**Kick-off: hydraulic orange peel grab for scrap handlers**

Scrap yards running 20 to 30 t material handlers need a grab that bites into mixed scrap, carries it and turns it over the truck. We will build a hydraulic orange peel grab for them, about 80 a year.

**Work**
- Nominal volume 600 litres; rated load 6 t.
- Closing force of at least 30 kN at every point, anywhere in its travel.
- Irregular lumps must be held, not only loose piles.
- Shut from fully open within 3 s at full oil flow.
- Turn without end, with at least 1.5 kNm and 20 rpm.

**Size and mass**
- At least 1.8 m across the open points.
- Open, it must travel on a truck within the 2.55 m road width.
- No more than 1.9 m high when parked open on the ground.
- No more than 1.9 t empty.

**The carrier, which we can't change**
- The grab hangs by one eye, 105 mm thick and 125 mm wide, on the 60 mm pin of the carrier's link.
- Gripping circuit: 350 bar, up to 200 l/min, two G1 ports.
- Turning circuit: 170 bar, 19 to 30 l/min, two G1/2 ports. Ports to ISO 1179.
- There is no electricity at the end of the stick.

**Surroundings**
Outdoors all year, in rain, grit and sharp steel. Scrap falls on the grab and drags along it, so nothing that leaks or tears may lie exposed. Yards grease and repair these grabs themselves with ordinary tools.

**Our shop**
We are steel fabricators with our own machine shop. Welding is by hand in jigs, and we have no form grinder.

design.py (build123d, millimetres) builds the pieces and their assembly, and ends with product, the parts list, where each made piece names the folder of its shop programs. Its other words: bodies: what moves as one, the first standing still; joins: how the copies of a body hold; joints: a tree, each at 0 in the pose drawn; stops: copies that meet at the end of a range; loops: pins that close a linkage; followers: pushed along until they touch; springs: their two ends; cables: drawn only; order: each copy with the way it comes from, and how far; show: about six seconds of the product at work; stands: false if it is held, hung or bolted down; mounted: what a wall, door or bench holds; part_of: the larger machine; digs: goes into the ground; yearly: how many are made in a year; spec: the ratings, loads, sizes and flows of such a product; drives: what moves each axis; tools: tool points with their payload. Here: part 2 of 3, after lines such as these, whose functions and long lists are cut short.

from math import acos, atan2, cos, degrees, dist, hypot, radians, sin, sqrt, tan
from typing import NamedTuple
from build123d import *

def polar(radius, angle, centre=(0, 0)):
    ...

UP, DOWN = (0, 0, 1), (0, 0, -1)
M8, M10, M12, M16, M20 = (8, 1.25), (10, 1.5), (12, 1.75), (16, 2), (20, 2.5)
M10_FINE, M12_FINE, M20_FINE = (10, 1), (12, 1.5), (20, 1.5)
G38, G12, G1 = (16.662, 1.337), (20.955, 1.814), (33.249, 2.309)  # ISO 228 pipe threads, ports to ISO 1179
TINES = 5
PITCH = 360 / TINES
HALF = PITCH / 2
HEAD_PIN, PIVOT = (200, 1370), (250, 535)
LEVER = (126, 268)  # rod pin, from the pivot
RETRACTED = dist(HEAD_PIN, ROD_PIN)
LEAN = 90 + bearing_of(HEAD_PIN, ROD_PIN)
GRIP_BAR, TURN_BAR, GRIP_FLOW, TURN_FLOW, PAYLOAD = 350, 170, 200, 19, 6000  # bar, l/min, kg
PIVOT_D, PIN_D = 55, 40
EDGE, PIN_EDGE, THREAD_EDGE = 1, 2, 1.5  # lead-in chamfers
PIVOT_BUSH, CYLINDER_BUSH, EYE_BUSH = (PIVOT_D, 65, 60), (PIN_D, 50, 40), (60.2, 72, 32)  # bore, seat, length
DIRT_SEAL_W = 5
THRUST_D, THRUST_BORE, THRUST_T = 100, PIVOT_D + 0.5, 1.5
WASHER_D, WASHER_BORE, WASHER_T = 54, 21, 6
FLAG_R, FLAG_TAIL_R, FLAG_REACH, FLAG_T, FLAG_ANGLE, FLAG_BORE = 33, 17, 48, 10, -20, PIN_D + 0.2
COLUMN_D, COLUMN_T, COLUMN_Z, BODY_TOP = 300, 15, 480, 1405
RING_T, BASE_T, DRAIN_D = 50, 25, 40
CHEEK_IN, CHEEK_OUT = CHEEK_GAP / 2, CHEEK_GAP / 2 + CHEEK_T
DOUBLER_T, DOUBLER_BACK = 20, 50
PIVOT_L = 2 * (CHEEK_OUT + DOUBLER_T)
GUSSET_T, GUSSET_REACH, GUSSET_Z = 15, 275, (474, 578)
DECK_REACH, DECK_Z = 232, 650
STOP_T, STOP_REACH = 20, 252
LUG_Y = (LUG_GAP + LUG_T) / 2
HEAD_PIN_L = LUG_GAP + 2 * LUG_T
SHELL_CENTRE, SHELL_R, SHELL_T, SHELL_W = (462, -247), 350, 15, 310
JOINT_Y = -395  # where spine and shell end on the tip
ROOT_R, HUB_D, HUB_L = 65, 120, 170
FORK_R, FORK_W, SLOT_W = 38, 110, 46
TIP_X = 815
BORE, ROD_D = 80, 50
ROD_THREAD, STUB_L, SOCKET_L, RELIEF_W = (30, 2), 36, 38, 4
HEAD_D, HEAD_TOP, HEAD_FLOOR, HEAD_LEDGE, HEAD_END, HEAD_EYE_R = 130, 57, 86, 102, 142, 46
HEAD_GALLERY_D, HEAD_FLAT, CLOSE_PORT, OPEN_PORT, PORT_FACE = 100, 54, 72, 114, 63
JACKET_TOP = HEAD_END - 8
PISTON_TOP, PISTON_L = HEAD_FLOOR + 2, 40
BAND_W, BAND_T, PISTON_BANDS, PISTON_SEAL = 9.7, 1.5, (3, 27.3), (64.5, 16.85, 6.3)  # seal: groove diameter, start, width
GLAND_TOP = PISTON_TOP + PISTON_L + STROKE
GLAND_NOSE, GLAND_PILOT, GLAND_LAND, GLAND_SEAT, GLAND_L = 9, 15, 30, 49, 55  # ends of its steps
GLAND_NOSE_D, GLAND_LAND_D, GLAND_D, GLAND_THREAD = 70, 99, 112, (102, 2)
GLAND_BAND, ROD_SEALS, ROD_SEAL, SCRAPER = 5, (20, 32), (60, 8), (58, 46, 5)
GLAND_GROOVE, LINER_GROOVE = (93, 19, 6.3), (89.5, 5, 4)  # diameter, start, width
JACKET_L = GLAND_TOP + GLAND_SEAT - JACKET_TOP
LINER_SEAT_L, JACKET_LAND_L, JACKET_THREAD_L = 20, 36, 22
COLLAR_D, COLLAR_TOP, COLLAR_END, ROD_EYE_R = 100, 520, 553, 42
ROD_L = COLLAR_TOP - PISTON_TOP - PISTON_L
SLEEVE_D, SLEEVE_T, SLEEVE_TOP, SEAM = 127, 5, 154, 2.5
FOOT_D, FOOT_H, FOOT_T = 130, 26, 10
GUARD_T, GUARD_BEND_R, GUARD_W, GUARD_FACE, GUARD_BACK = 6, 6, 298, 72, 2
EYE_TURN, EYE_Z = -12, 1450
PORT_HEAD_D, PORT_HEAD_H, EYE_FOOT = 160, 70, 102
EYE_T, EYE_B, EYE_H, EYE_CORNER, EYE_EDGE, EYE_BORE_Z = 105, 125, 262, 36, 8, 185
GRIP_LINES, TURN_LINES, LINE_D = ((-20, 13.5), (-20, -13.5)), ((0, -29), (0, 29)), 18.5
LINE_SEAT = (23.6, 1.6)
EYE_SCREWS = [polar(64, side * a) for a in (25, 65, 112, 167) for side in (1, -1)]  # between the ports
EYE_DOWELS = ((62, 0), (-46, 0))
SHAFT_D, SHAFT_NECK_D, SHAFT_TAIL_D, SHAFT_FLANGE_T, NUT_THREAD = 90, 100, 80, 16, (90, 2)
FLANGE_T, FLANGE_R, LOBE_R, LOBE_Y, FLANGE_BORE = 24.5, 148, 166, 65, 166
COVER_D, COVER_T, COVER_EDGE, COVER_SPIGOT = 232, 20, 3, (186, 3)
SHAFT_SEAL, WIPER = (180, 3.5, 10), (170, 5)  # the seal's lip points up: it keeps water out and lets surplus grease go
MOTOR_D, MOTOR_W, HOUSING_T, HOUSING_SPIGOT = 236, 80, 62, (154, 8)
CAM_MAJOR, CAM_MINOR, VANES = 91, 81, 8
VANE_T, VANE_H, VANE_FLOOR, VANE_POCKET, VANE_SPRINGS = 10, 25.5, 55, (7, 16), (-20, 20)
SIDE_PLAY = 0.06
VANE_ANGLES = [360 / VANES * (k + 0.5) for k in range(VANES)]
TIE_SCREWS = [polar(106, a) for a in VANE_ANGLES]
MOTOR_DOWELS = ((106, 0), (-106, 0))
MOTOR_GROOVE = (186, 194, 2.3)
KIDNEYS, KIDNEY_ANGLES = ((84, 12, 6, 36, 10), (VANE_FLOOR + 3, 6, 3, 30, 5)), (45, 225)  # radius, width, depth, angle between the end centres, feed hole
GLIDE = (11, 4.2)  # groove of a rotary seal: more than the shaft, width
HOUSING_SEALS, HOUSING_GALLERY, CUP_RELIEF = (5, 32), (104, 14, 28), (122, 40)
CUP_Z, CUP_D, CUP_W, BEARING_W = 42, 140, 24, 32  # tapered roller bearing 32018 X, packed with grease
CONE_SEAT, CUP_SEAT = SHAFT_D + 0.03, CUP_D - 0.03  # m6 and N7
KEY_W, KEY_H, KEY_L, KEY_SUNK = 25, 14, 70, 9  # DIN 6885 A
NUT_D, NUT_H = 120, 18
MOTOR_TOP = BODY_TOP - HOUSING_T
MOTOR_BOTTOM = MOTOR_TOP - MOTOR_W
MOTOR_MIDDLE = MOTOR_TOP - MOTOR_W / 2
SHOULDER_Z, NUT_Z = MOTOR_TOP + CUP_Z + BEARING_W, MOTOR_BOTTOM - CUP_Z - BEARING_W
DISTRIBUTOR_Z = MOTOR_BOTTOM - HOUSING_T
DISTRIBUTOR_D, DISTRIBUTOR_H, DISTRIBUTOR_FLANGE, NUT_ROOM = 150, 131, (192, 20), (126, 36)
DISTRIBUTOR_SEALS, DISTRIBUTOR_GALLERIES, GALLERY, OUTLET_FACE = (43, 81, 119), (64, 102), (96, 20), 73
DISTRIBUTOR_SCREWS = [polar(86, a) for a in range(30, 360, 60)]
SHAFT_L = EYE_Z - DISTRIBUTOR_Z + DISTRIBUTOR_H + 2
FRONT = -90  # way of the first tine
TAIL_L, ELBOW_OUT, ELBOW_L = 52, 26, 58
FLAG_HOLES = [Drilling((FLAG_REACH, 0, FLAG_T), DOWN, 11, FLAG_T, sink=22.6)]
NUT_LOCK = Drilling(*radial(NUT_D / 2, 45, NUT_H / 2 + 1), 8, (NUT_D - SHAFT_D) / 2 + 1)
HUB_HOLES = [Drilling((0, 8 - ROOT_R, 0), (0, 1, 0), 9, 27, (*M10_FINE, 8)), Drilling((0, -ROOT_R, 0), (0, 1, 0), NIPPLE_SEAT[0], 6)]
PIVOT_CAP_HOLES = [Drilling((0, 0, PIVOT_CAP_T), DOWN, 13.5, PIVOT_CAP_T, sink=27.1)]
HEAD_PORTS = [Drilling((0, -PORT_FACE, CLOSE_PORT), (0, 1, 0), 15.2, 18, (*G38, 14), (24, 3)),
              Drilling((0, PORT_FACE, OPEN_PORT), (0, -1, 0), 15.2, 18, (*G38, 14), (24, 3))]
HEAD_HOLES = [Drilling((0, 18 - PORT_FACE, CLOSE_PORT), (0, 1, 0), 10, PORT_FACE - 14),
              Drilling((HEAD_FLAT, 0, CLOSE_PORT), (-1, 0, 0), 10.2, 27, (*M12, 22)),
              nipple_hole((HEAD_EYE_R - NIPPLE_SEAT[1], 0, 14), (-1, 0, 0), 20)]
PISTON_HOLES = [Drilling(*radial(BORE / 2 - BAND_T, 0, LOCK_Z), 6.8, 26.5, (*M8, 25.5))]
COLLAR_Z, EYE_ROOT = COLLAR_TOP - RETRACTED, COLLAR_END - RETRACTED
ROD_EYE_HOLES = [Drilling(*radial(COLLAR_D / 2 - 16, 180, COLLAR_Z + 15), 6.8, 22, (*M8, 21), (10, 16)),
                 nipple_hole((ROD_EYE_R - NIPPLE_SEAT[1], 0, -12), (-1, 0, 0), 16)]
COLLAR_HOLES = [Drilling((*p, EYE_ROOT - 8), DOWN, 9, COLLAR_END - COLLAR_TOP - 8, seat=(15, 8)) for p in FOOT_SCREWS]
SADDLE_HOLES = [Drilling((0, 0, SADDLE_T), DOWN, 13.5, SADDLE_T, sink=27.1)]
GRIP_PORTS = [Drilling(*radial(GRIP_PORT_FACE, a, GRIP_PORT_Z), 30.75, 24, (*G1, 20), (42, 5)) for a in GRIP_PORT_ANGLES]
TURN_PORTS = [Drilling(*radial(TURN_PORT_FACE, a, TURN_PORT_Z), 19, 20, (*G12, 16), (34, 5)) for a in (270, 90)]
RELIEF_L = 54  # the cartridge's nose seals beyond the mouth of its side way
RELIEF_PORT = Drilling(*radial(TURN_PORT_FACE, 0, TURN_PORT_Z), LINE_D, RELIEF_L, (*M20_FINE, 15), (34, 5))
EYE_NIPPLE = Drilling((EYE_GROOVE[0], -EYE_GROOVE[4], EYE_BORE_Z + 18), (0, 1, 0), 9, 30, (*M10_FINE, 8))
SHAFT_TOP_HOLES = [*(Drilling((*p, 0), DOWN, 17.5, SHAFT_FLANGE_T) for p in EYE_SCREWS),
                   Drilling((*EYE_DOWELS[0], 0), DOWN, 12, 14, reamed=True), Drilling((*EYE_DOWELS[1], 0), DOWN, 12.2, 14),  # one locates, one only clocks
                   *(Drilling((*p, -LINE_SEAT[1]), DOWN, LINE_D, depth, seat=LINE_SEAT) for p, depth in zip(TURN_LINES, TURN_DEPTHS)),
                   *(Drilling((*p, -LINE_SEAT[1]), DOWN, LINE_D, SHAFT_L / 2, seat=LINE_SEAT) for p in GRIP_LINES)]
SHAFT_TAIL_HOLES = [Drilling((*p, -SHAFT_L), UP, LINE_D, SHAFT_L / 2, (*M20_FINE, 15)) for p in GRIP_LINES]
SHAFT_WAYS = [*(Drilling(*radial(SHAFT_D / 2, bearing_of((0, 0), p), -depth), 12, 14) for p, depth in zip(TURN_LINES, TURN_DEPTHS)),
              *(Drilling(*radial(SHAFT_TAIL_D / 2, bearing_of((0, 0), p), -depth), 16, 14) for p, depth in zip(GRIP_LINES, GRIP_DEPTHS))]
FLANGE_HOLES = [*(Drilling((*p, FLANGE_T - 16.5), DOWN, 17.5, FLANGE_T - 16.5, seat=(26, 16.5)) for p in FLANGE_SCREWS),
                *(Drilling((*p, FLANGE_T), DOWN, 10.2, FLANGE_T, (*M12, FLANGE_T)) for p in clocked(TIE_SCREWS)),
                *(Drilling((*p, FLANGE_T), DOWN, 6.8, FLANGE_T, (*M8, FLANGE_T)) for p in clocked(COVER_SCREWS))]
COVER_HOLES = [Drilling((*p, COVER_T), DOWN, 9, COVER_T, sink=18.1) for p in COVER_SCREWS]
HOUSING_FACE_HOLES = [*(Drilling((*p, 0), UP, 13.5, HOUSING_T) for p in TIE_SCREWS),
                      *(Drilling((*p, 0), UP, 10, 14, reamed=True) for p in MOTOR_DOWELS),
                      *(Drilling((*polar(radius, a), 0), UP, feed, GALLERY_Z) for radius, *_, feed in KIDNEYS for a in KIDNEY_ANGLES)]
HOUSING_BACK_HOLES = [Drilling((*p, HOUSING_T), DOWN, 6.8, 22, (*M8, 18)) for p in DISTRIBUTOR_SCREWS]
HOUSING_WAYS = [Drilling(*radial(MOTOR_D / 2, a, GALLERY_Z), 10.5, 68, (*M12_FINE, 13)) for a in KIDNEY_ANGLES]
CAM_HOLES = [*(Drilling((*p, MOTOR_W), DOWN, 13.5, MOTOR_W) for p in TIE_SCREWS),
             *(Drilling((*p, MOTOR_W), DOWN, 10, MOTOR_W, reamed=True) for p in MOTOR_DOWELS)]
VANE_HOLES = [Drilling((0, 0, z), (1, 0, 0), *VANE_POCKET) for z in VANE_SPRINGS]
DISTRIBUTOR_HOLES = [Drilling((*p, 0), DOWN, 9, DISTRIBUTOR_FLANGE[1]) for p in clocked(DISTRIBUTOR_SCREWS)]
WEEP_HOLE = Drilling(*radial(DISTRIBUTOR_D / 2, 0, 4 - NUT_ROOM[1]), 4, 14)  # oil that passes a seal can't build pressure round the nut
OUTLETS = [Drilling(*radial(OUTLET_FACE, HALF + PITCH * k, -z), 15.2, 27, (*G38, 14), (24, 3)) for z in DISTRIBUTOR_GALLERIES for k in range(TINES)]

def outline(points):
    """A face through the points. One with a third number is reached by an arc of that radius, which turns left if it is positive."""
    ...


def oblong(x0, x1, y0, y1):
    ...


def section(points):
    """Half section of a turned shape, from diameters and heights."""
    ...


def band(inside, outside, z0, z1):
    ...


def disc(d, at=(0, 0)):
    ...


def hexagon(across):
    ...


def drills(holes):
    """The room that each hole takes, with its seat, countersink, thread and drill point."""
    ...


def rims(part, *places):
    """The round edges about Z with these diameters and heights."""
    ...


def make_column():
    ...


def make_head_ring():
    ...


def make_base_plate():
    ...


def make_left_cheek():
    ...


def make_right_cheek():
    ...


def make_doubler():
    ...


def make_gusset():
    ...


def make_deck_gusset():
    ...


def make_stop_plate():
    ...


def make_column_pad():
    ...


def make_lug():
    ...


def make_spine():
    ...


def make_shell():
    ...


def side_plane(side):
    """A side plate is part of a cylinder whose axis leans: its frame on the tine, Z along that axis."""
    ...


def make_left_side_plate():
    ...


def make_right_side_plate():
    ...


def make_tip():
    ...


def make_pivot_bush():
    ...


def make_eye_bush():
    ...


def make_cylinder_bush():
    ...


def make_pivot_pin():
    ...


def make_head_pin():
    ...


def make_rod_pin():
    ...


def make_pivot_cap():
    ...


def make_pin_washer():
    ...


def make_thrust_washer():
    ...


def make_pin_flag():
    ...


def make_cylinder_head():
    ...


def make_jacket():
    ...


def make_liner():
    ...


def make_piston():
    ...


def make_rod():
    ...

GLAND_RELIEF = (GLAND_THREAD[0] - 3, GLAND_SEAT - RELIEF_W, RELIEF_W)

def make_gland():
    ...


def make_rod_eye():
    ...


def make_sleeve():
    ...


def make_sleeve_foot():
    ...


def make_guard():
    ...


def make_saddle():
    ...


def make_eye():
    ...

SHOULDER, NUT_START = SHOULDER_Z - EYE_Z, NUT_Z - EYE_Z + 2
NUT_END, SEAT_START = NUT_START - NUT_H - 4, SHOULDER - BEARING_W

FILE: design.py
SHAFT_STEPS = [(SHAFT_TAIL_D - 2, -SHAFT_L), (SHAFT_TAIL_D, 3 - SHAFT_L), (SHAFT_TAIL_D, NUT_END), (SHAFT_D - 3, NUT_END), (SHAFT_D, NUT_END + 1.5),
               (SHAFT_D, SEAT_START - 1), (CONE_SEAT, SEAT_START), (CONE_SEAT, SHOULDER), (SHAFT_NECK_D, SHOULDER), (SHAFT_NECK_D, -SHAFT_FLANGE_T), (PORT_HEAD_D - 2 * EDGE, -SHAFT_FLANGE_T),
               (PORT_HEAD_D, EDGE - SHAFT_FLANGE_T), (PORT_HEAD_D, 0)]


def key_outline():
    straight, r = (KEY_L - KEY_W) / 2, KEY_W / 2
    return outline([(-r, -straight), (r, -straight, r), (r, straight), (-r, straight, r)])


def make_shaft():
    with BuildPart() as shaft:
        revolve(section([(0, -SHAFT_L), *SHAFT_STEPS, (0, 0)]), Axis.Z)
        extrude(Pos(SHAFT_D / 2 - KEY_SUNK, 0, MOTOR_MIDDLE - EYE_Z) * (Plane.YZ * key_outline()), KEY_H, mode=Mode.SUBTRACT)
        add(drills(SHAFT_TOP_HOLES + SHAFT_TAIL_HOLES + SHAFT_WAYS), mode=Mode.SUBTRACT)
    return shaft.part


FLANGE_RECESSES = ((FLANGE_BORE, HOUSING_SPIGOT[1] + 1), (COVER_SPIGOT[0], FLANGE_T - COVER_SPIGOT[1] - 0.5))


def flange_outline():
    """Round, with a lobe between each two pairs of lugs."""
    low, high = (degrees(atan2(LOBE_Y, sqrt(r * r - LOBE_Y ** 2))) for r in (FLANGE_R, LOBE_R))
    points = []
    for a in (PITCH * k for k in range(TINES)):
        points += [(*polar(FLANGE_R, a + low), FLANGE_R), polar(LOBE_R, a + high), (*polar(LOBE_R, a + PITCH - high), LOBE_R), polar(FLANGE_R, a + PITCH - low)]
    return outline(points)


def make_flange():
    with BuildPart() as flange:
        extrude(flange_outline(), FLANGE_T)
        Hole(HOUSING_SPIGOT[0] / 2)
        for d, floor in FLANGE_RECESSES:
            revolve(band(0, d, floor, FLANGE_T), Axis.Z, mode=Mode.SUBTRACT)
        chamfer(rims(flange, (HOUSING_SPIGOT[0], 0), (COVER_SPIGOT[0], FLANGE_T)), EDGE)
        add(drills(FLANGE_HOLES), mode=Mode.SUBTRACT)
    return flange.part


COVER_BORE, COVER_PILOT = PORT_HEAD_D + 1, COVER_SPIGOT[0] - 0.1


def make_seal_cover():
    low = -COVER_SPIGOT[1]
    with BuildPart() as cover:
        revolve(band(COVER_BORE, COVER_D, 0, COVER_T), Axis.Z)
        revolve(band(COVER_BORE, COVER_PILOT, low, 0), Axis.Z)
        chamfer(rims(cover, (COVER_D, COVER_T)), COVER_EDGE)
        chamfer(rims(cover, (COVER_PILOT, low)), EDGE)
        revolve(band(0, SHAFT_SEAL[0], low, sum(SHAFT_SEAL[1:])), Axis.Z, mode=Mode.SUBTRACT)
        revolve(band(0, WIPER[0], COVER_T - WIPER[1], COVER_T), Axis.Z, mode=Mode.SUBTRACT)
        add(drills(COVER_HOLES), mode=Mode.SUBTRACT)
    return cover.part


HOUSING_BORE, HOUSING_PILOT, HOUSING_H = SHAFT_D + 0.2, HOUSING_SPIGOT[0] - 0.15, HOUSING_T + HOUSING_SPIGOT[1]
HOUSING_GROOVES = [*((SHAFT_D + GLIDE[0], z, GLIDE[1]) for z in HOUSING_SEALS), (*HOUSING_GALLERY[:2], HOUSING_GALLERY[2] - HOUSING_GALLERY[1])]


def make_port_housing():
    """The same piece lies above and below the cam ring; turned over, its two ports face the other two ramps."""
    with BuildPart() as housing:
        revolve(band(HOUSING_BORE, MOTOR_D, 0, HOUSING_T), Axis.Z)
        revolve(band(HOUSING_BORE, HOUSING_PILOT, HOUSING_T, HOUSING_H), Axis.Z)
        revolve(band(0, *CUP_RELIEF, HOUSING_H), Axis.Z, mode=Mode.SUBTRACT)
        revolve(band(0, CUP_SEAT, CUP_Z, HOUSING_H), Axis.Z, mode=Mode.SUBTRACT)
        chamfer(rims(housing, (MOTOR_D, HOUSING_T), (HOUSING_PILOT, HOUSING_H), (CUP_SEAT, HOUSING_H), (HOUSING_BORE, 0)), EDGE)
        for d, start, width in HOUSING_GROOVES:
            revolve(band(0, d, start, start + width), Axis.Z, mode=Mode.SUBTRACT)
        revolve(band(*MOTOR_GROOVE[:2], 0, MOTOR_GROOVE[2]), Axis.Z, mode=Mode.SUBTRACT)
        for radius, width, depth, span, _ in KIDNEYS:
            with BuildSketch():
                for a in KIDNEY_ANGLES:
                    SlotArc(Edge.make_circle(radius, start_angle=a - span / 2, end_angle=a + span / 2), width)
            extrude(amount=depth, mode=Mode.SUBTRACT)
        add(drills(HOUSING_FACE_HOLES + HOUSING_BACK_HOLES + HOUSING_WAYS), mode=Mode.SUBTRACT)
    return housing.part


def cam_track():
    """Two lobes. Each ramp is an arc and a straight, one vane's pitch long, between sealing arcs of the same pitch."""
    step = 360 / VANES
    blend = (CAM_MINOR - CAM_MAJOR * cos(radians(step))) / (1 - cos(radians(step)))
    points = []
    for a in (0, 180):
        down, up = polar(CAM_MAJOR - blend, a + step / 2), polar(CAM_MAJOR - blend, a + 180 - step / 2)
        points += [(*polar(CAM_MAJOR, a + step / 2), CAM_MAJOR), (*polar(blend, a + 1.5 * step, down), blend), polar(CAM_MINOR, a + 1.5 * step),
                   (*polar(CAM_MINOR, a + 2.5 * step), CAM_MINOR), polar(blend, a + 2.5 * step, up), (*polar(CAM_MAJOR, a + 3.5 * step), blend)]
    return outline(points)


def make_cam_ring():
    with BuildPart() as ring:
        extrude(disc(MOTOR_D), MOTOR_W)
        extrude(cam_track(), MOTOR_W, mode=Mode.SUBTRACT)
        add(drills(CAM_HOLES), mode=Mode.SUBTRACT)
    return ring.part


ROTOR_D, ROTOR_W, ROTOR_BORE = 2 * CAM_MINOR - 0.3, MOTOR_W - SIDE_PLAY, SHAFT_D + 0.05
KEYWAY_TO = SHAFT_D / 2 - KEY_SUNK + KEY_H + 0.4


def make_rotor():
    with BuildPart() as rotor:
        revolve(band(ROTOR_BORE, ROTOR_D, -ROTOR_W / 2, ROTOR_W / 2), Axis.Z)
        chamfer(rims(rotor, (ROTOR_BORE, ROTOR_W / 2), (ROTOR_BORE, -ROTOR_W / 2)), EDGE)
        extrude(oblong(0, KEYWAY_TO, -KEY_W / 2, KEY_W / 2), ROTOR_W, both=True, mode=Mode.SUBTRACT)
        for a in VANE_ANGLES:
            extrude(Rot(0, 0, a) * oblong(VANE_FLOOR, CAM_MAJOR, -VANE_T / 2, VANE_T / 2), ROTOR_W, both=True, mode=Mode.SUBTRACT)
    return rotor.part


VANE_HALF = (VANE_T - SIDE_PLAY) / 2
VANE_NOSE_R = 4


def make_vane():
    with BuildPart() as vane:
        extrude(oblong(0, VANE_H, -VANE_HALF, VANE_HALF), ROTOR_W / 2, both=True)
        fillet(vane.edges().filter_by(Axis.Z).group_by(Axis.X)[-1], VANE_NOSE_R)
        add(drills(VANE_HOLES), mode=Mode.SUBTRACT)
    return vane.part


DISTRIBUTOR_BORE, DISTRIBUTOR_RECESS = SHAFT_TAIL_D + 0.2, HOUSING_SPIGOT[1] + 1
DISTRIBUTOR_GROOVES = [*((SHAFT_TAIL_D + GLIDE[0], -z - GLIDE[1], GLIDE[1]) for z in DISTRIBUTOR_SEALS), *((GALLERY[0], -z - GALLERY[1] / 2, GALLERY[1]) for z in DISTRIBUTOR_GALLERIES)]


def make_distributor():
    with BuildPart() as block:
        revolve(band(DISTRIBUTOR_BORE, DISTRIBUTOR_D, -DISTRIBUTOR_H, 0), Axis.Z)
        revolve(band(DISTRIBUTOR_BORE, DISTRIBUTOR_FLANGE[0], -DISTRIBUTOR_FLANGE[1], 0), Axis.Z)
        revolve(band(0, HOUSING_SPIGOT[0], -DISTRIBUTOR_RECESS, 0), Axis.Z, mode=Mode.SUBTRACT)
        revolve(band(0, NUT_ROOM[0], -NUT_ROOM[1], 0), Axis.Z, mode=Mode.SUBTRACT)
        chamfer(rims(block, (DISTRIBUTOR_D, -DISTRIBUTOR_H), (DISTRIBUTOR_BORE, -DISTRIBUTOR_H), (DISTRIBUTOR_BORE, -NUT_ROOM[1]), (HOUSING_SPIGOT[0], 0)), EDGE)
        for d, start, width in DISTRIBUTOR_GROOVES:
            revolve(band(0, d, start, start + width), Axis.Z, mode=Mode.SUBTRACT)
        add(drills([*DISTRIBUTOR_HOLES, *OUTLETS, WEEP_HOLE]), mode=Mode.SUBTRACT)
    return block.part


# ================================================================ bought parts
def make_ring(inside, outside, width):
    # The room that a seal, guide band or coil spring takes, standing on z = 0; lips and coils are left out
    with BuildPart() as ring:
        revolve(band(inside, outside, 0, width), Axis.Z)
    return ring.part


def make_o_ring(bore, cord):
    with BuildPart() as ring:
        Torus((bore + cord) / 2, cord / 2)
    return ring.part


def make_cap_screw(d, length, key):
    with BuildPart() as screw:
        revolve(section([(0, -length), (d - 1.2, -length), (d, 0.6 - length), (d, 0), (round(1.5 * d + 0.6 * (d < 10)), 0), (round(1.5 * d + 0.6 * (d < 10)), 0.9 * d), (1.35 * d, d), (0, d)]), Axis.Z)
        extrude(Pos(0, 0, d) * hexagon(key), -0.55 * d, mode=Mode.SUBTRACT)
    return screw.part


def make_sunk_screw(d, length, key):
    with BuildPart() as screw:
        revolve(section([(0, -length), (0.8 * d, -length), (d, 0.1 * d - length), (d, -0.62 * d), (2.24 * d, 0), (0, 0)]), Axis.Z)
        extrude(hexagon(key), -0.44 * d, mode=Mode.SUBTRACT)
    return screw.part


def make_hex_screw(d, length, across, head):
    with BuildPart() as screw:
        extrude(hexagon(across), head)
        revolve(section([(0, 0), (across, 0), (1.16 * across, 0.15 * head), (1.16 * across, 0.85 * head), (across - 1, head), (0, head)]), Axis.Z, mode=Mode.INTERSECT)
        revolve(section([(0, -length), (d - 1.2, -length), (d, 0.6 - length), (d, 0), (0, 0)]), Axis.Z)
    return screw.part


def make_plug(d, length, key):
    """A headless screw: set screw or sealing plug."""
    with BuildPart() as plug:
        revolve(section([(0, -length), (d - 1.2, -length), (d, 0.6 - length), (d, 0), (0, 0)]), Axis.Z)
        extrude(hexagon(key), -0.39 * length, mode=Mode.SUBTRACT)
    return plug.part


def make_dowel(d, length):
    with BuildPart() as dowel:
        extrude(disc(d), length)
        chamfer(dowel.edges().filter_by(GeomType.CIRCLE), d / 10)
    return dowel.part


def make_nipple():
    with BuildPart() as nipple:
        revolve(section([(0, -5.5), (10, -5.5), (10, 0), (7, 0), (7, 4), (4.5, 6.5), (6.5, 9.5), (4, 12), (0, 12)]), Axis.Z)
        extrude(hexagon(11), 4)
    return nipple.part


def make_adapter(thread, stud, across, length, bore):
    """A stud coupling with its union nut."""
    with BuildPart() as adapter:
        revolve(section([(0, -stud), (thread[0], -stud), (thread[0], 0), (across - 1.5, 0), (across - 1.5, 4), (across - 6, 4), (across - 6, length), (0, length)]), Axis.Z)
        extrude(Pos(0, 0, 4) * hexagon(across), 0.22 * length)
        extrude(Pos(0, 0, length - 2) * hexagon(across), -0.4 * length)
        Hole(bore / 2)
    return adapter.part


def make_hose_tail():
    with BuildPart() as tail:
        revolve(section([(0, -12), (G38[0], -12), (G38[0], 0), (21, 0), (21, 20), (26, 20), (26, TAIL_L), (0, TAIL_L)]), Axis.Z)
        extrude(Pos(0, 0, 4) * hexagon(22), 13)
        Hole(5)
    return tail.part


def make_hose_elbow():
    """Its stud points to -Z, its ferrule to +X."""
    leg = Plane((0, 0, ELBOW_OUT), z_dir=(1, 0, 0))
    with BuildPart() as elbow:
        revolve(section([(0, -12), (G38[0], -12), (G38[0], 0), (21, 0), (21, ELBOW_OUT + 11), (0, ELBOW_OUT + 11)]), Axis.Z)
        extrude(Pos(0, 0, 4) * hexagon(22), 8)
        extrude(leg * disc(18), ELBOW_L)
        extrude(leg.offset(ELBOW_L) * disc(26), -32)
        extrude(Pos(0, 0, -12) * disc(10), ELBOW_OUT + 17, mode=Mode.SUBTRACT)
        extrude(leg * disc(9), ELBOW_L, mode=Mode.SUBTRACT)
    return elbow.part


def make_relief_valve():
    nose = 1 - RELIEF_L
    with BuildPart() as valve:
        revolve(section([(0, nose), (LINE_D - 0.1, nose), (LINE_D - 0.1, nose + 4), (14, nose + 4), (14, -13), (20, -13), (20, 0), (26, 0), (26, 4), (20, 4), (20, 24), (0, 24)]), Axis.Z)
        extrude(Pos(0, 0, 4) * hexagon(27), 9)
        extrude(Pos(0, 0, 24) * hexagon(8), -6, mode=Mode.SUBTRACT)
    return valve.part


def make_bearing_cup():
    with BuildPart() as cup:
        revolve(section([(121, 0), (CUP_D - 3, 0), (CUP_D, 1.5), (CUP_D, CUP_W), (134, CUP_W)]), Axis.Z)
    return cup.part


def make_bearing_cone():
    """With its rollers and cage."""
    with BuildPart() as cone:
        revolve(section([(SHAFT_D, 0), (106, 0), (106, 1), (121.5, 1), (133.95, CUP_W), (130, BEARING_W - 3), (114, BEARING_W - 3), (114, BEARING_W), (SHAFT_D + 3, BEARING_W), (SHAFT_D, BEARING_W - 1.5)]), Axis.Z)
    return cone.part


def make_lock_nut():
    with BuildPart() as nut:
        revolve(section([(SHAFT_D, 0), (108, 0), (NUT_D, 3), (NUT_D, NUT_H), (SHAFT_D, NUT_H)]), Axis.Z)
        with PolarLocations(NUT_D / 2, 4):
            Box(8, 10, 2 * NUT_H + 2, mode=Mode.SUBTRACT)
        add(drills([NUT_LOCK]), mode=Mode.SUBTRACT)
    return nut.part


def make_key():
    with BuildPart() as key:
        extrude(key_outline(), KEY_H)
    return key.part


# ================================================================ places
def at_hole(hole, sunk=0):
    """Where a screw or fitting sits in its hole."""
    return Plane(Vector(hole.at) + Vector(hole.along) * sunk, z_dir=-Vector(hole.along)).location


def raised(z):
    return Pos(0, 0, z)


OVER = Rot(180, 0, 0)
STATIONS = [Rot(0, 0, FRONT + PITCH * k) for k in range(TINES)]
BETWEEN = [s * Rot(0, 0, HALF) for s in STATIONS]
BODY = STATIONS[1]
PIVOTS = [s * Pos(PIVOT[0], 0, PIVOT[1]) * Rot(90, 0, 0) for s in STATIONS]
HEAD_PINS = [s * Pos(HEAD_PIN[0], 0, HEAD_PIN[1]) * Rot(90, 0, 0) for s in STATIONS]
ROD_PINS = [p * Pos(*LEVER) for p in PIVOTS]
FLAGS = [p * raised(-FORK_W / 2) * Rot(0, 0, FLAG_ANGLE) * OVER for p in ROD_PINS]
CYLINDERS = [s * Plane((HEAD_PIN[0], 0, HEAD_PIN[1]), x_dir=(cos(radians(LEAN)), 0, sin(radians(LEAN))), z_dir=(sin(radians(LEAN)), 0, -cos(radians(LEAN)))).location for s in STATIONS]
GLANDS = [c * raised(GLAND_TOP) for c in CYLINDERS]
PISTONS = [c * raised(PISTON_TOP) for c in CYLINDERS]
ROD_EYES = [c * raised(RETRACTED) for c in CYLINDERS]
GUARDS = [c * Plane((GUARD_FACE, 0, 0), x_dir=(0, -1, 0), z_dir=(-1, 0, 0)).location for c in CYLINDERS]
SADDLES = [c * Plane((HEAD_FLAT, 0, CLOSE_PORT), x_dir=(0, 1, 0), z_dir=(1, 0, 0)).location for c in CYLINDERS]
ELBOWS = [c * Plane(h.at, x_dir=UP, z_dir=-Vector(h.along)).location for c in CYLINDERS for h in HEAD_PORTS]
SIDES = (Location(), OVER)
SHAFT = Rot(0, 0, EYE_TURN)
EYE = SHAFT * raised(EYE_Z)
NUT = SHAFT * raised(NUT_Z) * OVER
FLANGE = BODY * raised(BODY_TOP)
COVER = SHAFT * raised(BODY_TOP + FLANGE_T)
HOUSINGS = [SHAFT * raised(MOTOR_TOP), SHAFT * raised(MOTOR_BOTTOM) * OVER]
DISTRIBUTOR = BODY * raised(DISTRIBUTOR_Z)
TAILS = [DISTRIBUTOR * at_hole(h) for h in OUTLETS]
SLOTS = [SHAFT * raised(MOTOR_MIDDLE) * Rot(0, 0, a) for a in VANE_ANGLES]
VANE_OUT = [abs(cos(radians(a))) > 0.7 for a in VANE_ANGLES]
VANE_ROOTS = [(CAM_MAJOR if out else CAM_MINOR) - VANE_H - 0.02 for out in VANE_OUT]
VANE_SPRING_PLACES = [(k, s * Pos(VANE_FLOOR, 0, z) * Rot(0, 90, 0)) for k, s in enumerate(SLOTS) for z in VANE_SPRINGS]
SPRING_L = {out: root + VANE_POCKET[1] - VANE_FLOOR for out, root in zip(VANE_OUT, VANE_ROOTS)}

if __name__ == "__main__":
    column, head_ring, base_plate = make_column(), make_head_ring(), make_base_plate()
    left_cheek, right_cheek, doubler, lug = make_left_cheek(), make_right_cheek(), make_doubler(), make_lug()
    gusset, deck_gusset, stop_plate, column_pad = make_gusset(), make_deck_gusset(), make_stop_plate(), make_column_pad()
    spine, shell, left_side, right_side, tip = make_spine(), make_shell(), make_left_side_plate(), make_right_side_plate(), make_tip()
    pivot_bush, cylinder_bush, eye_bush = make_pivot_bush(), make_cylinder_bush(), make_eye_bush()
    pivot_pin, head_pin, rod_pin, pin_flag = make_pivot_pin(), make_head_pin(), make_rod_pin(), make_pin_flag()
    pivot_cap, pin_washer, thrust_washer = make_pivot_cap(), make_pin_washer(), make_thrust_washer()
    cylinder_head, jacket, liner, gland, piston = make_cylinder_head(), make_jacket(), make_liner(), make_gland(), make_piston()
    rod, rod_eye, sleeve, sleeve_foot, guard, saddle = make_rod(), make_rod_eye(), make_sleeve(), make_sleeve_foot(), make_guard(), make_saddle()
    eye, shaft, flange, seal_cover, port_housing = make_eye(), make_shaft(), make_flange(), make_seal_cover(), make_port_housing()
    cam_ring, rotor, vane, distributor = make_cam_ring(), make_rotor(), make_vane(), make_distributor()
    cup, cone, lock_nut, key = make_bearing_cup(), make_bearing_cone(), make_lock_nut(), make_key()
    nipple, relief_valve, hose_tail, hose_elbow = make_nipple(), make_relief_valve(), make_hose_tail(), make_hose_elbow()
    grip_adapter, turn_adapter = make_adapter(G1, 18, 41, 54, 20), make_adapter(G12, 14, 27, 28, 10)
    eye_screw, tie_screw, short_screw = make_cap_screw(16, 40, 14), make_cap_screw(12, 220, 10), make_cap_screw(8, 35, 6)
    flange_screw, pin_screw = make_cap_screw(16, 35, 14), make_hex_screw(20, 30, 30, 12.5)
    cap_screw, guard_screw, flag_screw, cover_screw = make_sunk_screw(12, 40, 8), make_sunk_screw(12, 30, 8), make_sunk_screw(10, 25, 6), make_sunk_screw(8, 35, 5)
    set_screw, nut_screw, shaft_plug, housing_plug = make_plug(8, 16, 4), make_plug(8, 12, 4), make_plug(20, 12, 10), make_plug(12, 10, 6)
    eye_dowel, motor_dowel = make_dowel(12, 24), make_dowel(10, MOTOR_W + 20)
    line_ring, motor_ring, liner_ring, gland_ring = make_o_ring(19.5, 2), make_o_ring(188, 3), make_o_ring(LINER_GROOVE[0], 3), make_o_ring(GLAND_GROOVE[0], 3.5)
    backup_ring, dirt_seal = make_ring(GLAND_GROOVE[0], GLAND_LAND_D, 1.4), make_ring(PIVOT_D - 1.6, PIVOT_BUSH[1], DIRT_SEAL_W - 0.5)
    piston_seal, piston_band = make_ring(PISTON_SEAL[0], BORE + 1.8, PISTON_SEAL[2] - 0.8), make_ring(BORE - 2 * BAND_T, BORE - 0.06, BAND_W - 0.2)
    rod_seal, rod_band = make_ring(ROD_D - 1.2, ROD_SEAL[0], ROD_SEAL[1] - 1), make_ring(ROD_D + 0.06, ROD_D + 2 * BAND_T, BAND_W - 0.2)
    scraper = make_ring(ROD_D - 1, SCRAPER[0], SCRAPER[2] - 0.6)
    housing_seal, distributor_seal = (make_ring(d - 1.5, d + GLIDE[0], GLIDE[1] - 0.5) for d in (SHAFT_D, SHAFT_TAIL_D))
    shaft_seal, wiper = make_ring(PORT_HEAD_D - 1, SHAFT_SEAL[0], SHAFT_SEAL[2]), make_ring(PORT_HEAD_D - 1, WIPER[0], WIPER[1] - 0.5)
    long_spring, short_spring = (make_ring(4.9, 6.3, SPRING_L[out]) for out in (True, False))

    assembly = Compound(children=[
        EYE * eye,  # Eye-1
        *[EYE * raised(EYE_BORE_Z) * Rot(0, 90, 0) * s * raised((EYE_T - EYE_BUSH[2]) / 2 - 1) * eye_bush for s in SIDES],  # Eye bush
        *[EYE * at_hole(h) * grip_adapter for h in GRIP_PORTS],  # Grip adapter
        *[EYE * at_hole(h) * turn_adapter for h in TURN_PORTS],  # Turn adapter
        EYE * at_hole(RELIEF_PORT) * relief_valve,  # Relief valve-1
        EYE * shaft,  # Shaft-1
        *[EYE * Pos(*p, -SHAFT_FLANGE_T) * OVER * eye_screw for p in EYE_SCREWS],  # Eye screw
        *[EYE * Pos(*p, -12) * eye_dowel for p in EYE_DOWELS],  # Eye dowel
        *[EYE * Pos(*p, -LINE_SEAT[1] / 2) * line_ring for p in GRIP_LINES + TURN_LINES],  # Line O ring
        *[EYE * at_hole(h, 0.5) * shaft_plug for h in SHAFT_TAIL_HOLES],  # Shaft plug
        SHAFT * Pos(SHAFT_D / 2 - KEY_SUNK, 0, MOTOR_MIDDLE) * Plane.YZ.location * key,  # Key-1
        SHAFT * raised(MOTOR_MIDDLE) * rotor,  # Rotor-1
        *[s * Pos(root, 0, 0) * vane for s, root in zip(SLOTS, VANE_ROOTS)],  # Vane
        *[p * long_spring for k, p in VANE_SPRING_PLACES if VANE_OUT[k]],  # Vane spring out
        *[p * short_spring for k, p in VANE_SPRING_PLACES if not VANE_OUT[k]],  # Vane spring in
        *[h * raised(CUP_Z) * cone for h in HOUSINGS],  # Bearing cone
        NUT * lock_nut,  # Lock nut-1
        *[h * raised(CUP_Z) * cup for h in HOUSINGS],  # Bearing cup
        *[h * port_housing for h in HOUSINGS],  # Port housing
        *[h * raised(z + 0.25) * housing_seal for h in HOUSINGS for z in HOUSING_SEALS],  # Housing seal
        *[h * raised(MOTOR_GROOVE[2] / 2) * motor_ring for h in HOUSINGS],  # Motor O ring
        *[h * at_hole(w, 0.5) * housing_plug for h in HOUSINGS for w in HOUSING_WAYS],  # Housing plug
        *[SHAFT * Pos(*p, MOTOR_BOTTOM - 10) * motor_dowel for p in MOTOR_DOWELS],  # Motor dowel
        SHAFT * raised(MOTOR_BOTTOM) * cam_ring,  # Cam ring-1
        *[HOUSINGS[1] * Pos(*p, HOUSING_T) * tie_screw for p in TIE_SCREWS],  # Tie screw
        FLANGE * flange,  # Flange-1
        *[FLANGE * at_hole(h) * flange_screw for h in FLANGE_HOLES if h.seat],  # Flange screw, thread lock
        COVER * seal_cover,  # Seal cover-1
        *[COVER * at_hole(h, 0.09) * cover_screw for h in COVER_HOLES],  # Cover screw
        COVER * raised(SHAFT_SEAL[1]) * shaft_seal,  # Shaft seal-1
        COVER * raised(COVER_T - WIPER[1]) * wiper,  # Wiper-1
        DISTRIBUTOR * distributor,  # Distributor-1
        *[DISTRIBUTOR * raised(0.25 - z - GLIDE[1]) * distributor_seal for z in DISTRIBUTOR_SEALS],  # Distributor seal
        *[HOUSINGS[1] * Pos(*p, HOUSING_T + DISTRIBUTOR_FLANGE[1]) * short_screw for p in DISTRIBUTOR_SCREWS],  # Distributor screw
        *[t * hose_tail for t in TAILS],  # Hose tail
        BODY * raised(COLUMN_Z) * column,  # Column-1
        BODY * raised(BODY_TOP) * head_ring,  # Head ring-1
        raised(COLUMN_Z - BASE_T) * base_plate,  # Base plate-1
        *[p * raised(CHEEK_IN) * left_cheek for p in PIVOTS],  # Left cheek
        *[p * raised(-CHEEK_IN) * right_cheek for p in PIVOTS],  # Right cheek
        *[p * s * raised(CHEEK_OUT + DOUBLER_T / 2) * doubler for p in PIVOTS for s in SIDES],  # Doubler
        *[b * raised(z) * gusset for b in BETWEEN for z in GUSSET_Z],  # Gusset
        *[b * raised(DECK_Z - GUSSET_T) * deck_gusset for b in BETWEEN],  # Deck gusset
        *[s * raised(DECK_Z - STOP_T) * stop_plate for s in STATIONS],  # Stop plate
        *[s * raised(DECK_Z + 20) * column_pad for s in STATIONS],  # Column pad
        *[p * s * raised(LUG_Y) * lug for p in HEAD_PINS for s in SIDES],  # Lug
        *[p * pivot_pin for p in PIVOTS],  # Pivot pin
        *[p * s * raised(PIVOT_L / 2) * pivot_cap for p in PIVOTS for s in SIDES],  # Pivot cap
        *[p * s * raised(PIVOT_L / 2) * at_hole(PIVOT_CAP_HOLES[0], 0.11) * cap_screw for p in PIVOTS for s in SIDES],  # Pivot screw
        *[p * s * raised(CHEEK_IN - THRUST_T) * thrust_washer for p in PIVOTS for s in SIDES],  # Thrust washer
        *[p * head_pin for p in HEAD_PINS],  # Head pin
        *[p * s * raised(HEAD_PIN_L / 2) * pin_washer for p in HEAD_PINS for s in SIDES],  # Pin washer
        *[p * s * raised(HEAD_PIN_L / 2 + WASHER_T) * pin_screw for p in HEAD_PINS for s in SIDES],  # Pin screw, thread lock
        *[p * spine for p in PIVOTS],  # Spine
        *[p * Pos(*SHELL_CENTRE) * shell for p in PIVOTS],  # Shell
        *[p * side_plane(1).location * left_side for p in PIVOTS],  # Left side plate
        *[p * side_plane(-1).location * right_side for p in PIVOTS],  # Right side plate
        *[p * Pos(TIP_X, JOINT_Y) * tip for p in PIVOTS],  # Tip
        *[p * s * raised((HUB_L - PIVOT_BUSH[2]) / 2 - DIRT_SEAL_W) * pivot_bush for p in PIVOTS for s in SIDES],  # Pivot bush
        *[p * s * raised(HUB_L / 2 - DIRT_SEAL_W) * dirt_seal for p in PIVOTS for s in SIDES],  # Dirt seal
        *[p * rod_pin for p in ROD_PINS],  # Rod pin
        *[f * pin_flag for f in FLAGS],  # Pin flag
        *[f * at_hole(FLAG_HOLES[0], 0.1) * flag_screw for f in FLAGS],  # Flag screw
        *[p * raised(FORK_W / 2) * pin_washer for p in ROD_PINS],  # Pin washer
        *[p * raised(FORK_W / 2 + WASHER_T) * pin_screw for p in ROD_PINS],  # Pin screw, thread lock
        *[c * cylinder_head for c in CYLINDERS],  # Cylinder head
        *[c * Rot(90, 0, 0) * cylinder_bush for c in CYLINDERS + ROD_EYES],  # Cylinder bush
        *[c * raised(JACKET_TOP) * jacket for c in CYLINDERS],  # Jacket
        *[c * raised(HEAD_FLOOR) * liner for c in CYLINDERS],  # Liner
        *[c * raised(HEAD_FLOOR + LINER_GROOVE[1] + LINER_GROOVE[2] / 2) * liner_ring for c in CYLINDERS],  # Liner O ring
        *[g * gland for g in GLANDS],  # Gland
        *[g * raised(GLAND_GROOVE[1] + 2.4) * gland_ring for g in GLANDS],  # Gland O ring
        *[g * raised(sum(GLAND_GROOVE[1:]) - 1.4) * backup_ring for g in GLANDS],  # Backup ring
        *[g * raised(GLAND_BAND + 0.1) * rod_band for g in GLANDS],  # Rod guide band
        *[g * raised(z + 0.5) * rod_seal for g in GLANDS for z in ROD_SEALS],  # Rod seal
        *[g * raised(SCRAPER[1] + 0.3) * scraper for g in GLANDS],  # Scraper
        *[e * hose_elbow for e in ELBOWS],  # Hose elbow
        *[g * guard for g in GUARDS],  # Guard
        *[s * saddle for s in SADDLES],  # Saddle
        *[s * at_hole(SADDLE_HOLES[0], 0.11) * guard_screw for s in SADDLES],  # Guard screw
        *[p * piston for p in PISTONS],  # Piston
        *[p * raised(PISTON_SEAL[1] + 0.4) * piston_seal for p in PISTONS],  # Piston seal
        *[p * raised(z + 0.1) * piston_band for p in PISTONS for z in PISTON_BANDS],  # Piston guide band
        *[p * raised(PISTON_L) * rod for p in PISTONS],  # Rod
        *[e * rod_eye for e in ROD_EYES],  # Rod eye
        *[p * at_hole(PISTON_HOLES[0], 7.5) * set_screw for p in PISTONS],  # Set screw
        *[e * at_hole(ROD_EYE_HOLES[0], 3) * set_screw for e in ROD_EYES],  # Set screw
        NUT * at_hole(NUT_LOCK, 3) * nut_screw,  # Nut screw-1
        *[c * raised(COLLAR_TOP - FOOT_H) * sleeve_foot for c in CYLINDERS],  # Sleeve foot
        *[c * raised(SLEEVE_TOP) * sleeve for c in CYLINDERS],  # Sleeve
        *[e * at_hole(h) * short_screw for e in ROD_EYES for h in COLLAR_HOLES],  # Sleeve screw
        *[p * at_hole(HUB_HOLES[0]) * nipple for p in PIVOTS],  # Grease nipple
        *[c * at_hole(HEAD_HOLES[2]) * nipple for c in CYLINDERS],  # Grease nipple
        *[e * at_hole(ROD_EYE_HOLES[1]) * nipple for e in ROD_EYES],  # Grease nipple
        EYE * at_hole(EYE_NIPPLE) * nipple,  # Grease nipple-16
    ])


# ================================================================ the product
def copies(name, first=1, last=None):
    return [f"{name}-{n}" for n in range(first, (last or first) + 1)]

def point(place, *local):
    return [round(v, 3) for v in (place * Pos(*local)).position]


def way(place, *local):
    return [round(v, 6) for v in (place * Pos(*local)).position - place.position]


def thread(male, size, z0, z1):
    return {"male": male, "d": size[0], "pitch": size[1], "from": [0, 0, z0], "to": [0, 0, z1]}


def made(name, material, finish, **more):
    return {name: {"folder": name.lower().replace(" ", "_"), "material": material, "finish": finish, **more}}


def seal(name, bought, material="TPU"):
    return {name: {"bought": bought, "material": material, "finish": "black rubber"}}


def fitting(name, bought, size, length, finish="zinc steel"):
    return {name: {"bought": bought, "material": "steel", "finish": finish, "threads": [thread(True, size, 0, -length)]}}


S355, WEAR, ALLOY, CASE, IRON = "structural steel S355", "wear steel 450 HB", "alloy steel 42CrMo4", "case-hardening steel 16MnCr5", "ductile iron"
PAINT = "#8b8d97 paint"
TAPER_BEARING = {"bought": "tapered roller bearing 32018 X, 90 x 140 x 32", "material": "steel", "finish": "steel"}
VANE_SPRING = {"bought": "compression spring 0.7 x 6.3 x 32", "material": "spring steel", "finish": "steel"}
PIECES = {
    **made("Eye", ALLOY, PAINT), **made("Eye bush", CASE, "steel"), **made("Shaft", ALLOY, "steel", threads=[thread(True, NUT_THREAD, NUT_START, NUT_END)]),
    **made("Rotor", ALLOY, "steel"), **made("Vane", "tool steel O1", "steel"), **made("Cam ring", ALLOY, "blackened steel"), **made("Port housing", IRON, "blackened steel"),
    **made("Flange", S355, PAINT), **made("Seal cover", S355, PAINT), **made("Distributor", IRON, "blackened steel"),
    **made("Column", S355, PAINT), **made("Head ring", S355, PAINT), **made("Base plate", S355, PAINT), **made("Left cheek", S355, PAINT), **made("Right cheek", S355, PAINT),
    **made("Doubler", S355, PAINT), **made("Gusset", S355, PAINT), **made("Deck gusset", S355, PAINT), **made("Stop plate", S355, PAINT), **made("Column pad", S355, PAINT),
    **made("Lug", S355, PAINT), **made("Pivot pin", ALLOY, "steel"), **made("Pivot cap", S355, PAINT), **made("Thrust washer", "spring steel", "steel"),
    **made("Head pin", ALLOY, "steel"), **made("Rod pin", ALLOY, "steel"), **made("Pin washer", S355, PAINT), **made("Pin flag", S355, PAINT),
    **made("Spine", "cast steel", PAINT), **made("Shell", WEAR, PAINT), **made("Left side plate", WEAR, PAINT), **made("Right side plate", WEAR, PAINT), **made("Tip", ALLOY, PAINT),
    **made("Pivot bush", CASE, "steel"), **made("Cylinder bush", CASE, "steel"), **made("Cylinder head", S355, PAINT),
    **made("Jacket", "structural steel S460", PAINT, threads=[thread(False, GLAND_THREAD, JACKET_L, JACKET_L - JACKET_THREAD_L + RELIEF_W)]), **made("Liner", S355, "steel"),
    **made("Gland", IRON, "steel", threads=[thread(True, GLAND_THREAD, GLAND_LAND, GLAND_RELIEF[1])]),
    **made("Piston", IRON, "steel", threads=[thread(False, ROD_THREAD, PISTON_L, PISTON_L - SOCKET_L + RELIEF_W)]),
    **made("Rod", ALLOY, "chrome", threads=[thread(True, ROD_THREAD, -RELIEF_W, -STUB_L), thread(True, ROD_THREAD, ROD_L + RELIEF_W, ROD_L + STUB_L)]),
    **made("Rod eye", S355, PAINT, threads=[thread(False, ROD_THREAD, COLLAR_Z, COLLAR_Z + SOCKET_L - RELIEF_W)]),
    **made("Sleeve", S355, PAINT), **made("Sleeve foot", S355, PAINT), **made("Guard", S355, PAINT), **made("Saddle", S355, PAINT),
    "Bearing cone": {**TAPER_BEARING, "grams": 1150}, "Bearing cup": {**TAPER_BEARING, "grams": 550},
    "Lock nut": {"bought": "shaft nut KMK 18, M90 x 2, with a hole for its locking screw", "material": "steel", "finish": "steel",
                 "threads": [thread(False, NUT_THREAD, 0, NUT_H), {**thread(False, M8, 0, 0), "from": list(NUT_LOCK.at), "to": point(at_hole(NUT_LOCK, NUT_LOCK.depth - 1))}]},
    "Key": {"bought": "parallel key DIN 6885 A 25 x 14 x 70", "material": "steel", "finish": "steel"},
    "Vane spring out": VANE_SPRING, "Vane spring in": VANE_SPRING,
    **fitting("Grip adapter", "stud coupling G1, 25S, with union nut, 400 bar", G1, 18, "chrome"),
    **fitting("Turn adapter", "stud coupling G1/2, 15L, with union nut, 400 bar", G12, 14, "chrome"),
    **fitting("Relief valve", "two-way relief valve cartridge M20 x 1.5, 190 bar, 40 l/min", M20_FINE, 13, PAINT),
    **fitting("Hose tail", "stud coupling G3/8 with crimped hose end DN10, 445 bar", G38, 12),
    **fitting("Hose elbow", "adjustable elbow G3/8 with crimped hose end DN10, 445 bar", G38, 12),
    **fitting("Shaft plug", "sealing plug DIN 906 M20 x 1.5", M20_FINE, 12), **fitting("Housing plug", "sealing plug DIN 906 M12 x 1.5", M12_FINE, 10),
    **fitting("Grease nipple", "grease nipple DIN 71412 A M10 x 1", M10_FINE, 5.5),
    "Eye screw": {"bought": "ISO4762 M16x40"}, "Tie screw": {"bought": "ISO4762 M12x220"}, "Flange screw, thread lock": {"bought": "ISO4762 M16x35"},
    "Distributor screw": {"bought": "ISO4762 M8x35"}, "Sleeve screw": {"bought": "ISO4762 M8x35"}, "Cover screw": {"bought": "ISO10642 M8x35", "finish": PAINT},
    "Pivot screw": {"bought": "ISO10642 M12x40"}, "Guard screw": {"bought": "ISO10642 M12x30", "finish": PAINT}, "Flag screw": {"bought": "ISO10642 M10x25", "finish": PAINT},
    "Pin screw, thread lock": {"bought": "ISO4017 M20x30", "finish": PAINT}, "Set screw": {"bought": "ISO4026 M8x16"}, "Nut screw": {"bought": "ISO4026 M8x12"},
    "Eye dowel": {"bought": "ISO2338 12x24"}, "Motor dowel": {"bought": "ISO2338 10x100"},
    **seal("Line O ring", "ORING 19.5x2", "rubber NBR"), **seal("Motor O ring", "ORING 188x3", "rubber NBR"),
    **seal("Liner O ring", "ORING 89.5x3", "rubber NBR"), **seal("Gland O ring", "ORING 93x3.5", "rubber NBR"),
    **seal("Backup ring", "backup ring 93 x 99 x 1.4, polyurethane"), **seal("Dirt seal", "pin seal 55 x 65 x 4.5, polyurethane"),
    **seal("Piston seal", "piston seal 80 x 64.5 x 6.3, polyurethane, 400 bar"), **seal("Rod seal", "rod seal 50 x 60 x 7, polyurethane, 400 bar"),
    **seal("Scraper", "scraper 50 x 58 x 5, polyurethane"),
    "Piston guide band": {"bought": "guide tape 9.5 x 1.5, PTFE and bronze, cut for a bore of 80", "material": "PTFE", "finish": "brown plastic", "flexible": True},
    "Rod guide band": {"bought": "guide tape 9.5 x 1.5, PTFE and bronze, cut for a rod of 50", "material": "PTFE", "finish": "brown plastic", "flexible": True},
    **seal("Housing seal", "rotary seal 90 x 101 x 4.2, polyurethane, 350 bar"), **seal("Distributor seal", "rotary seal 80 x 91 x 4.2, polyurethane, 350 bar"),
    **seal("Shaft seal", "radial shaft seal 160 x 180 x 10", "rubber NBR"), **seal("Wiper", "dirt wiper 160 x 170 x 4.5, polyurethane"),
}

BODIES = {"head": ["Eye-1", "Shaft-1", "Relief valve-1", "Key-1", "Rotor-1", "Lock nut-1", "Nut screw-1", "Grease nipple-16", *copies("Eye bush", 1, 2), *copies("Grip adapter", 1, 2),
                   *copies("Turn adapter", 1, 2), *copies("Eye screw", 1, 8), *copies("Eye dowel", 1, 2), *copies("Line O ring", 1, 4), *copies("Shaft plug", 1, 2),
                   *copies("Bearing cone", 1, 2), *copies("Vane spring out", 1, VANES), *copies("Vane spring in", 1, VANES)],
          "body": ["Column-1", "Head ring-1", "Base plate-1", "Flange-1", "Seal cover-1", "Cam ring-1", "Distributor-1", "Shaft seal-1", "Wiper-1",
                   *(c for name, count in (("Left cheek", 5), ("Right cheek", 5), ("Doubler", 10), ("Gusset", 10), ("Deck gusset", 5), ("Stop plate", 5), ("Column pad", 5),
                                           ("Lug", 10), ("Pivot pin", 5), ("Pivot cap", 10), ("Pivot screw", 10), ("Thrust washer", 10), ("Head pin", 5), ("Pin washer", 10),
                                           ("Pin screw, thread lock", 10), ("Bearing cup", 2), ("Port housing", 2), ("Housing seal", 4), ("Motor O ring", 2), ("Housing plug", 4),
                                           ("Motor dowel", 2), ("Tie screw", 8), ("Flange screw, thread lock", 10), ("Cover screw", 4), ("Distributor seal", 3),
                                           ("Distributor screw", 6), ("Hose tail", 10)) for c in copies(name, 1, count))]}
JOINTS = [{"name": "rotator", "type": "hinge", "on": "head", "moves": "body", "at": [0, 0, MOTOR_MIDDLE], "axis": [0, 0, 1]}]
# Every screw but the tie, cover and distributor screws goes in with thread lock, and so do the glands, pistons and rod eyes.
# MAG fillet and butt welds throughout, also along the column's seam and the guards' corners; beads and weld preparations are left out
JOINS = [["Head ring-1", "Column-1", "weld"], ["Base plate-1", "Column-1", "weld"],
         *([c, "Eye-1", "press"] for c in copies("Eye bush", 1, 2) + copies("Eye dowel", 1, 2)),
         *([f"Bearing cup-{n}", f"Port housing-{n}", "press"] for n in (1, 2)), ["Bearing cone-1", "Shaft-1", "press"],
         *([c, "Cam ring-1", "press"] for c in copies("Motor dowel", 1, 2)),
         ["Shaft seal-1", "Seal cover-1", "press"], ["Wiper-1", "Seal cover-1", "press"]]
# Direct drive: two lobes sweep this much oil in a turn, less what the vanes take up (cm3)
DISPLACEMENT = 2 * MOTOR_W * (CAM_MAJOR - CAM_MINOR) * (radians(180) * (CAM_MAJOR + CAM_MINOR) - VANES * VANE_T) / 1000
TORQUE = DISPLACEMENT * TURN_BAR / 10 / radians(360)
TURN_SPEED = 0.9 * TURN_FLOW * 1000 / DISPLACEMENT * 6  # degrees a second, with a tenth lost as leakage
PISTON_AREA = radians(45) * BORE ** 2
THRUST, CLOSING_SPEED = PISTON_AREA * GRIP_BAR / 10, GRIP_FLOW * 1e6 / 60 / (TINES * PISTON_AREA)
DRIVES = [{"joint": "rotator", "by": ["Cam ring-1", "Vane-1"], "rated": round(0.9 * TORQUE, -2), "peak": round(TORQUE, -2), "speed": round(TURN_SPEED)}]
LOOPS, STOPS, FOLLOWERS, SPRINGS, HOSES = [], [], [], [], []
SPRING_NAMES = []
for k, place in VANE_SPRING_PLACES:
    name = "Vane spring out" if VANE_OUT[k] else "Vane spring in"
    SPRING_NAMES.append(f"{name}-{sum(c.startswith(name) for c in SPRING_NAMES) + 1}")
    SPRINGS.append({"copy": SPRING_NAMES[-1], "from": ["head", point(place)], "to": [f"vane {k + 1}", point(place, 0, 0, SPRING_L[VANE_OUT[k]])]})
for n, (slot, out) in enumerate(zip(SLOTS, VANE_OUT), 1):
    lift = CAM_MAJOR - CAM_MINOR
    BODIES[f"vane {n}"] = [f"Vane-{n}"]
    JOINTS.append({"name": f"vane {n}", "type": "slide", "on": "head", "moves": f"vane {n}", "at": point(slot, CAM_MINOR - VANE_H / 2, 0, 0), "axis": way(slot, 1, 0, 0),
                   "range": [-lift - 0.4, 0.1] if out else [-0.4, lift + 0.1]})
    FOLLOWERS.append({"joint": f"vane {n}", "between": [f"Vane-{n}", "Cam ring-1"], "toward": 1})


def put(names, place, *local, travel):
    return {"put": [names] if isinstance(names, str) else names, "from": way(place, *local), "travel": travel}


def laid_in(names):
    """Seals and bands are squeezed or opened to go into their grooves."""
    return {"put": names, "in_place": "opened"}


HERE = Location()
FRAME = [{"put": ["Column-1"]}, put("Head ring-1", HERE, *UP, travel=20), put("Base plate-1", HERE, *DOWN, travel=20)]
UNITS, TINES_IN, CAPS_ON, CYLINDERS_IN, GUARDS_ON, GUSSETS, DOUBLERS = [], [], [], [], [], [], []
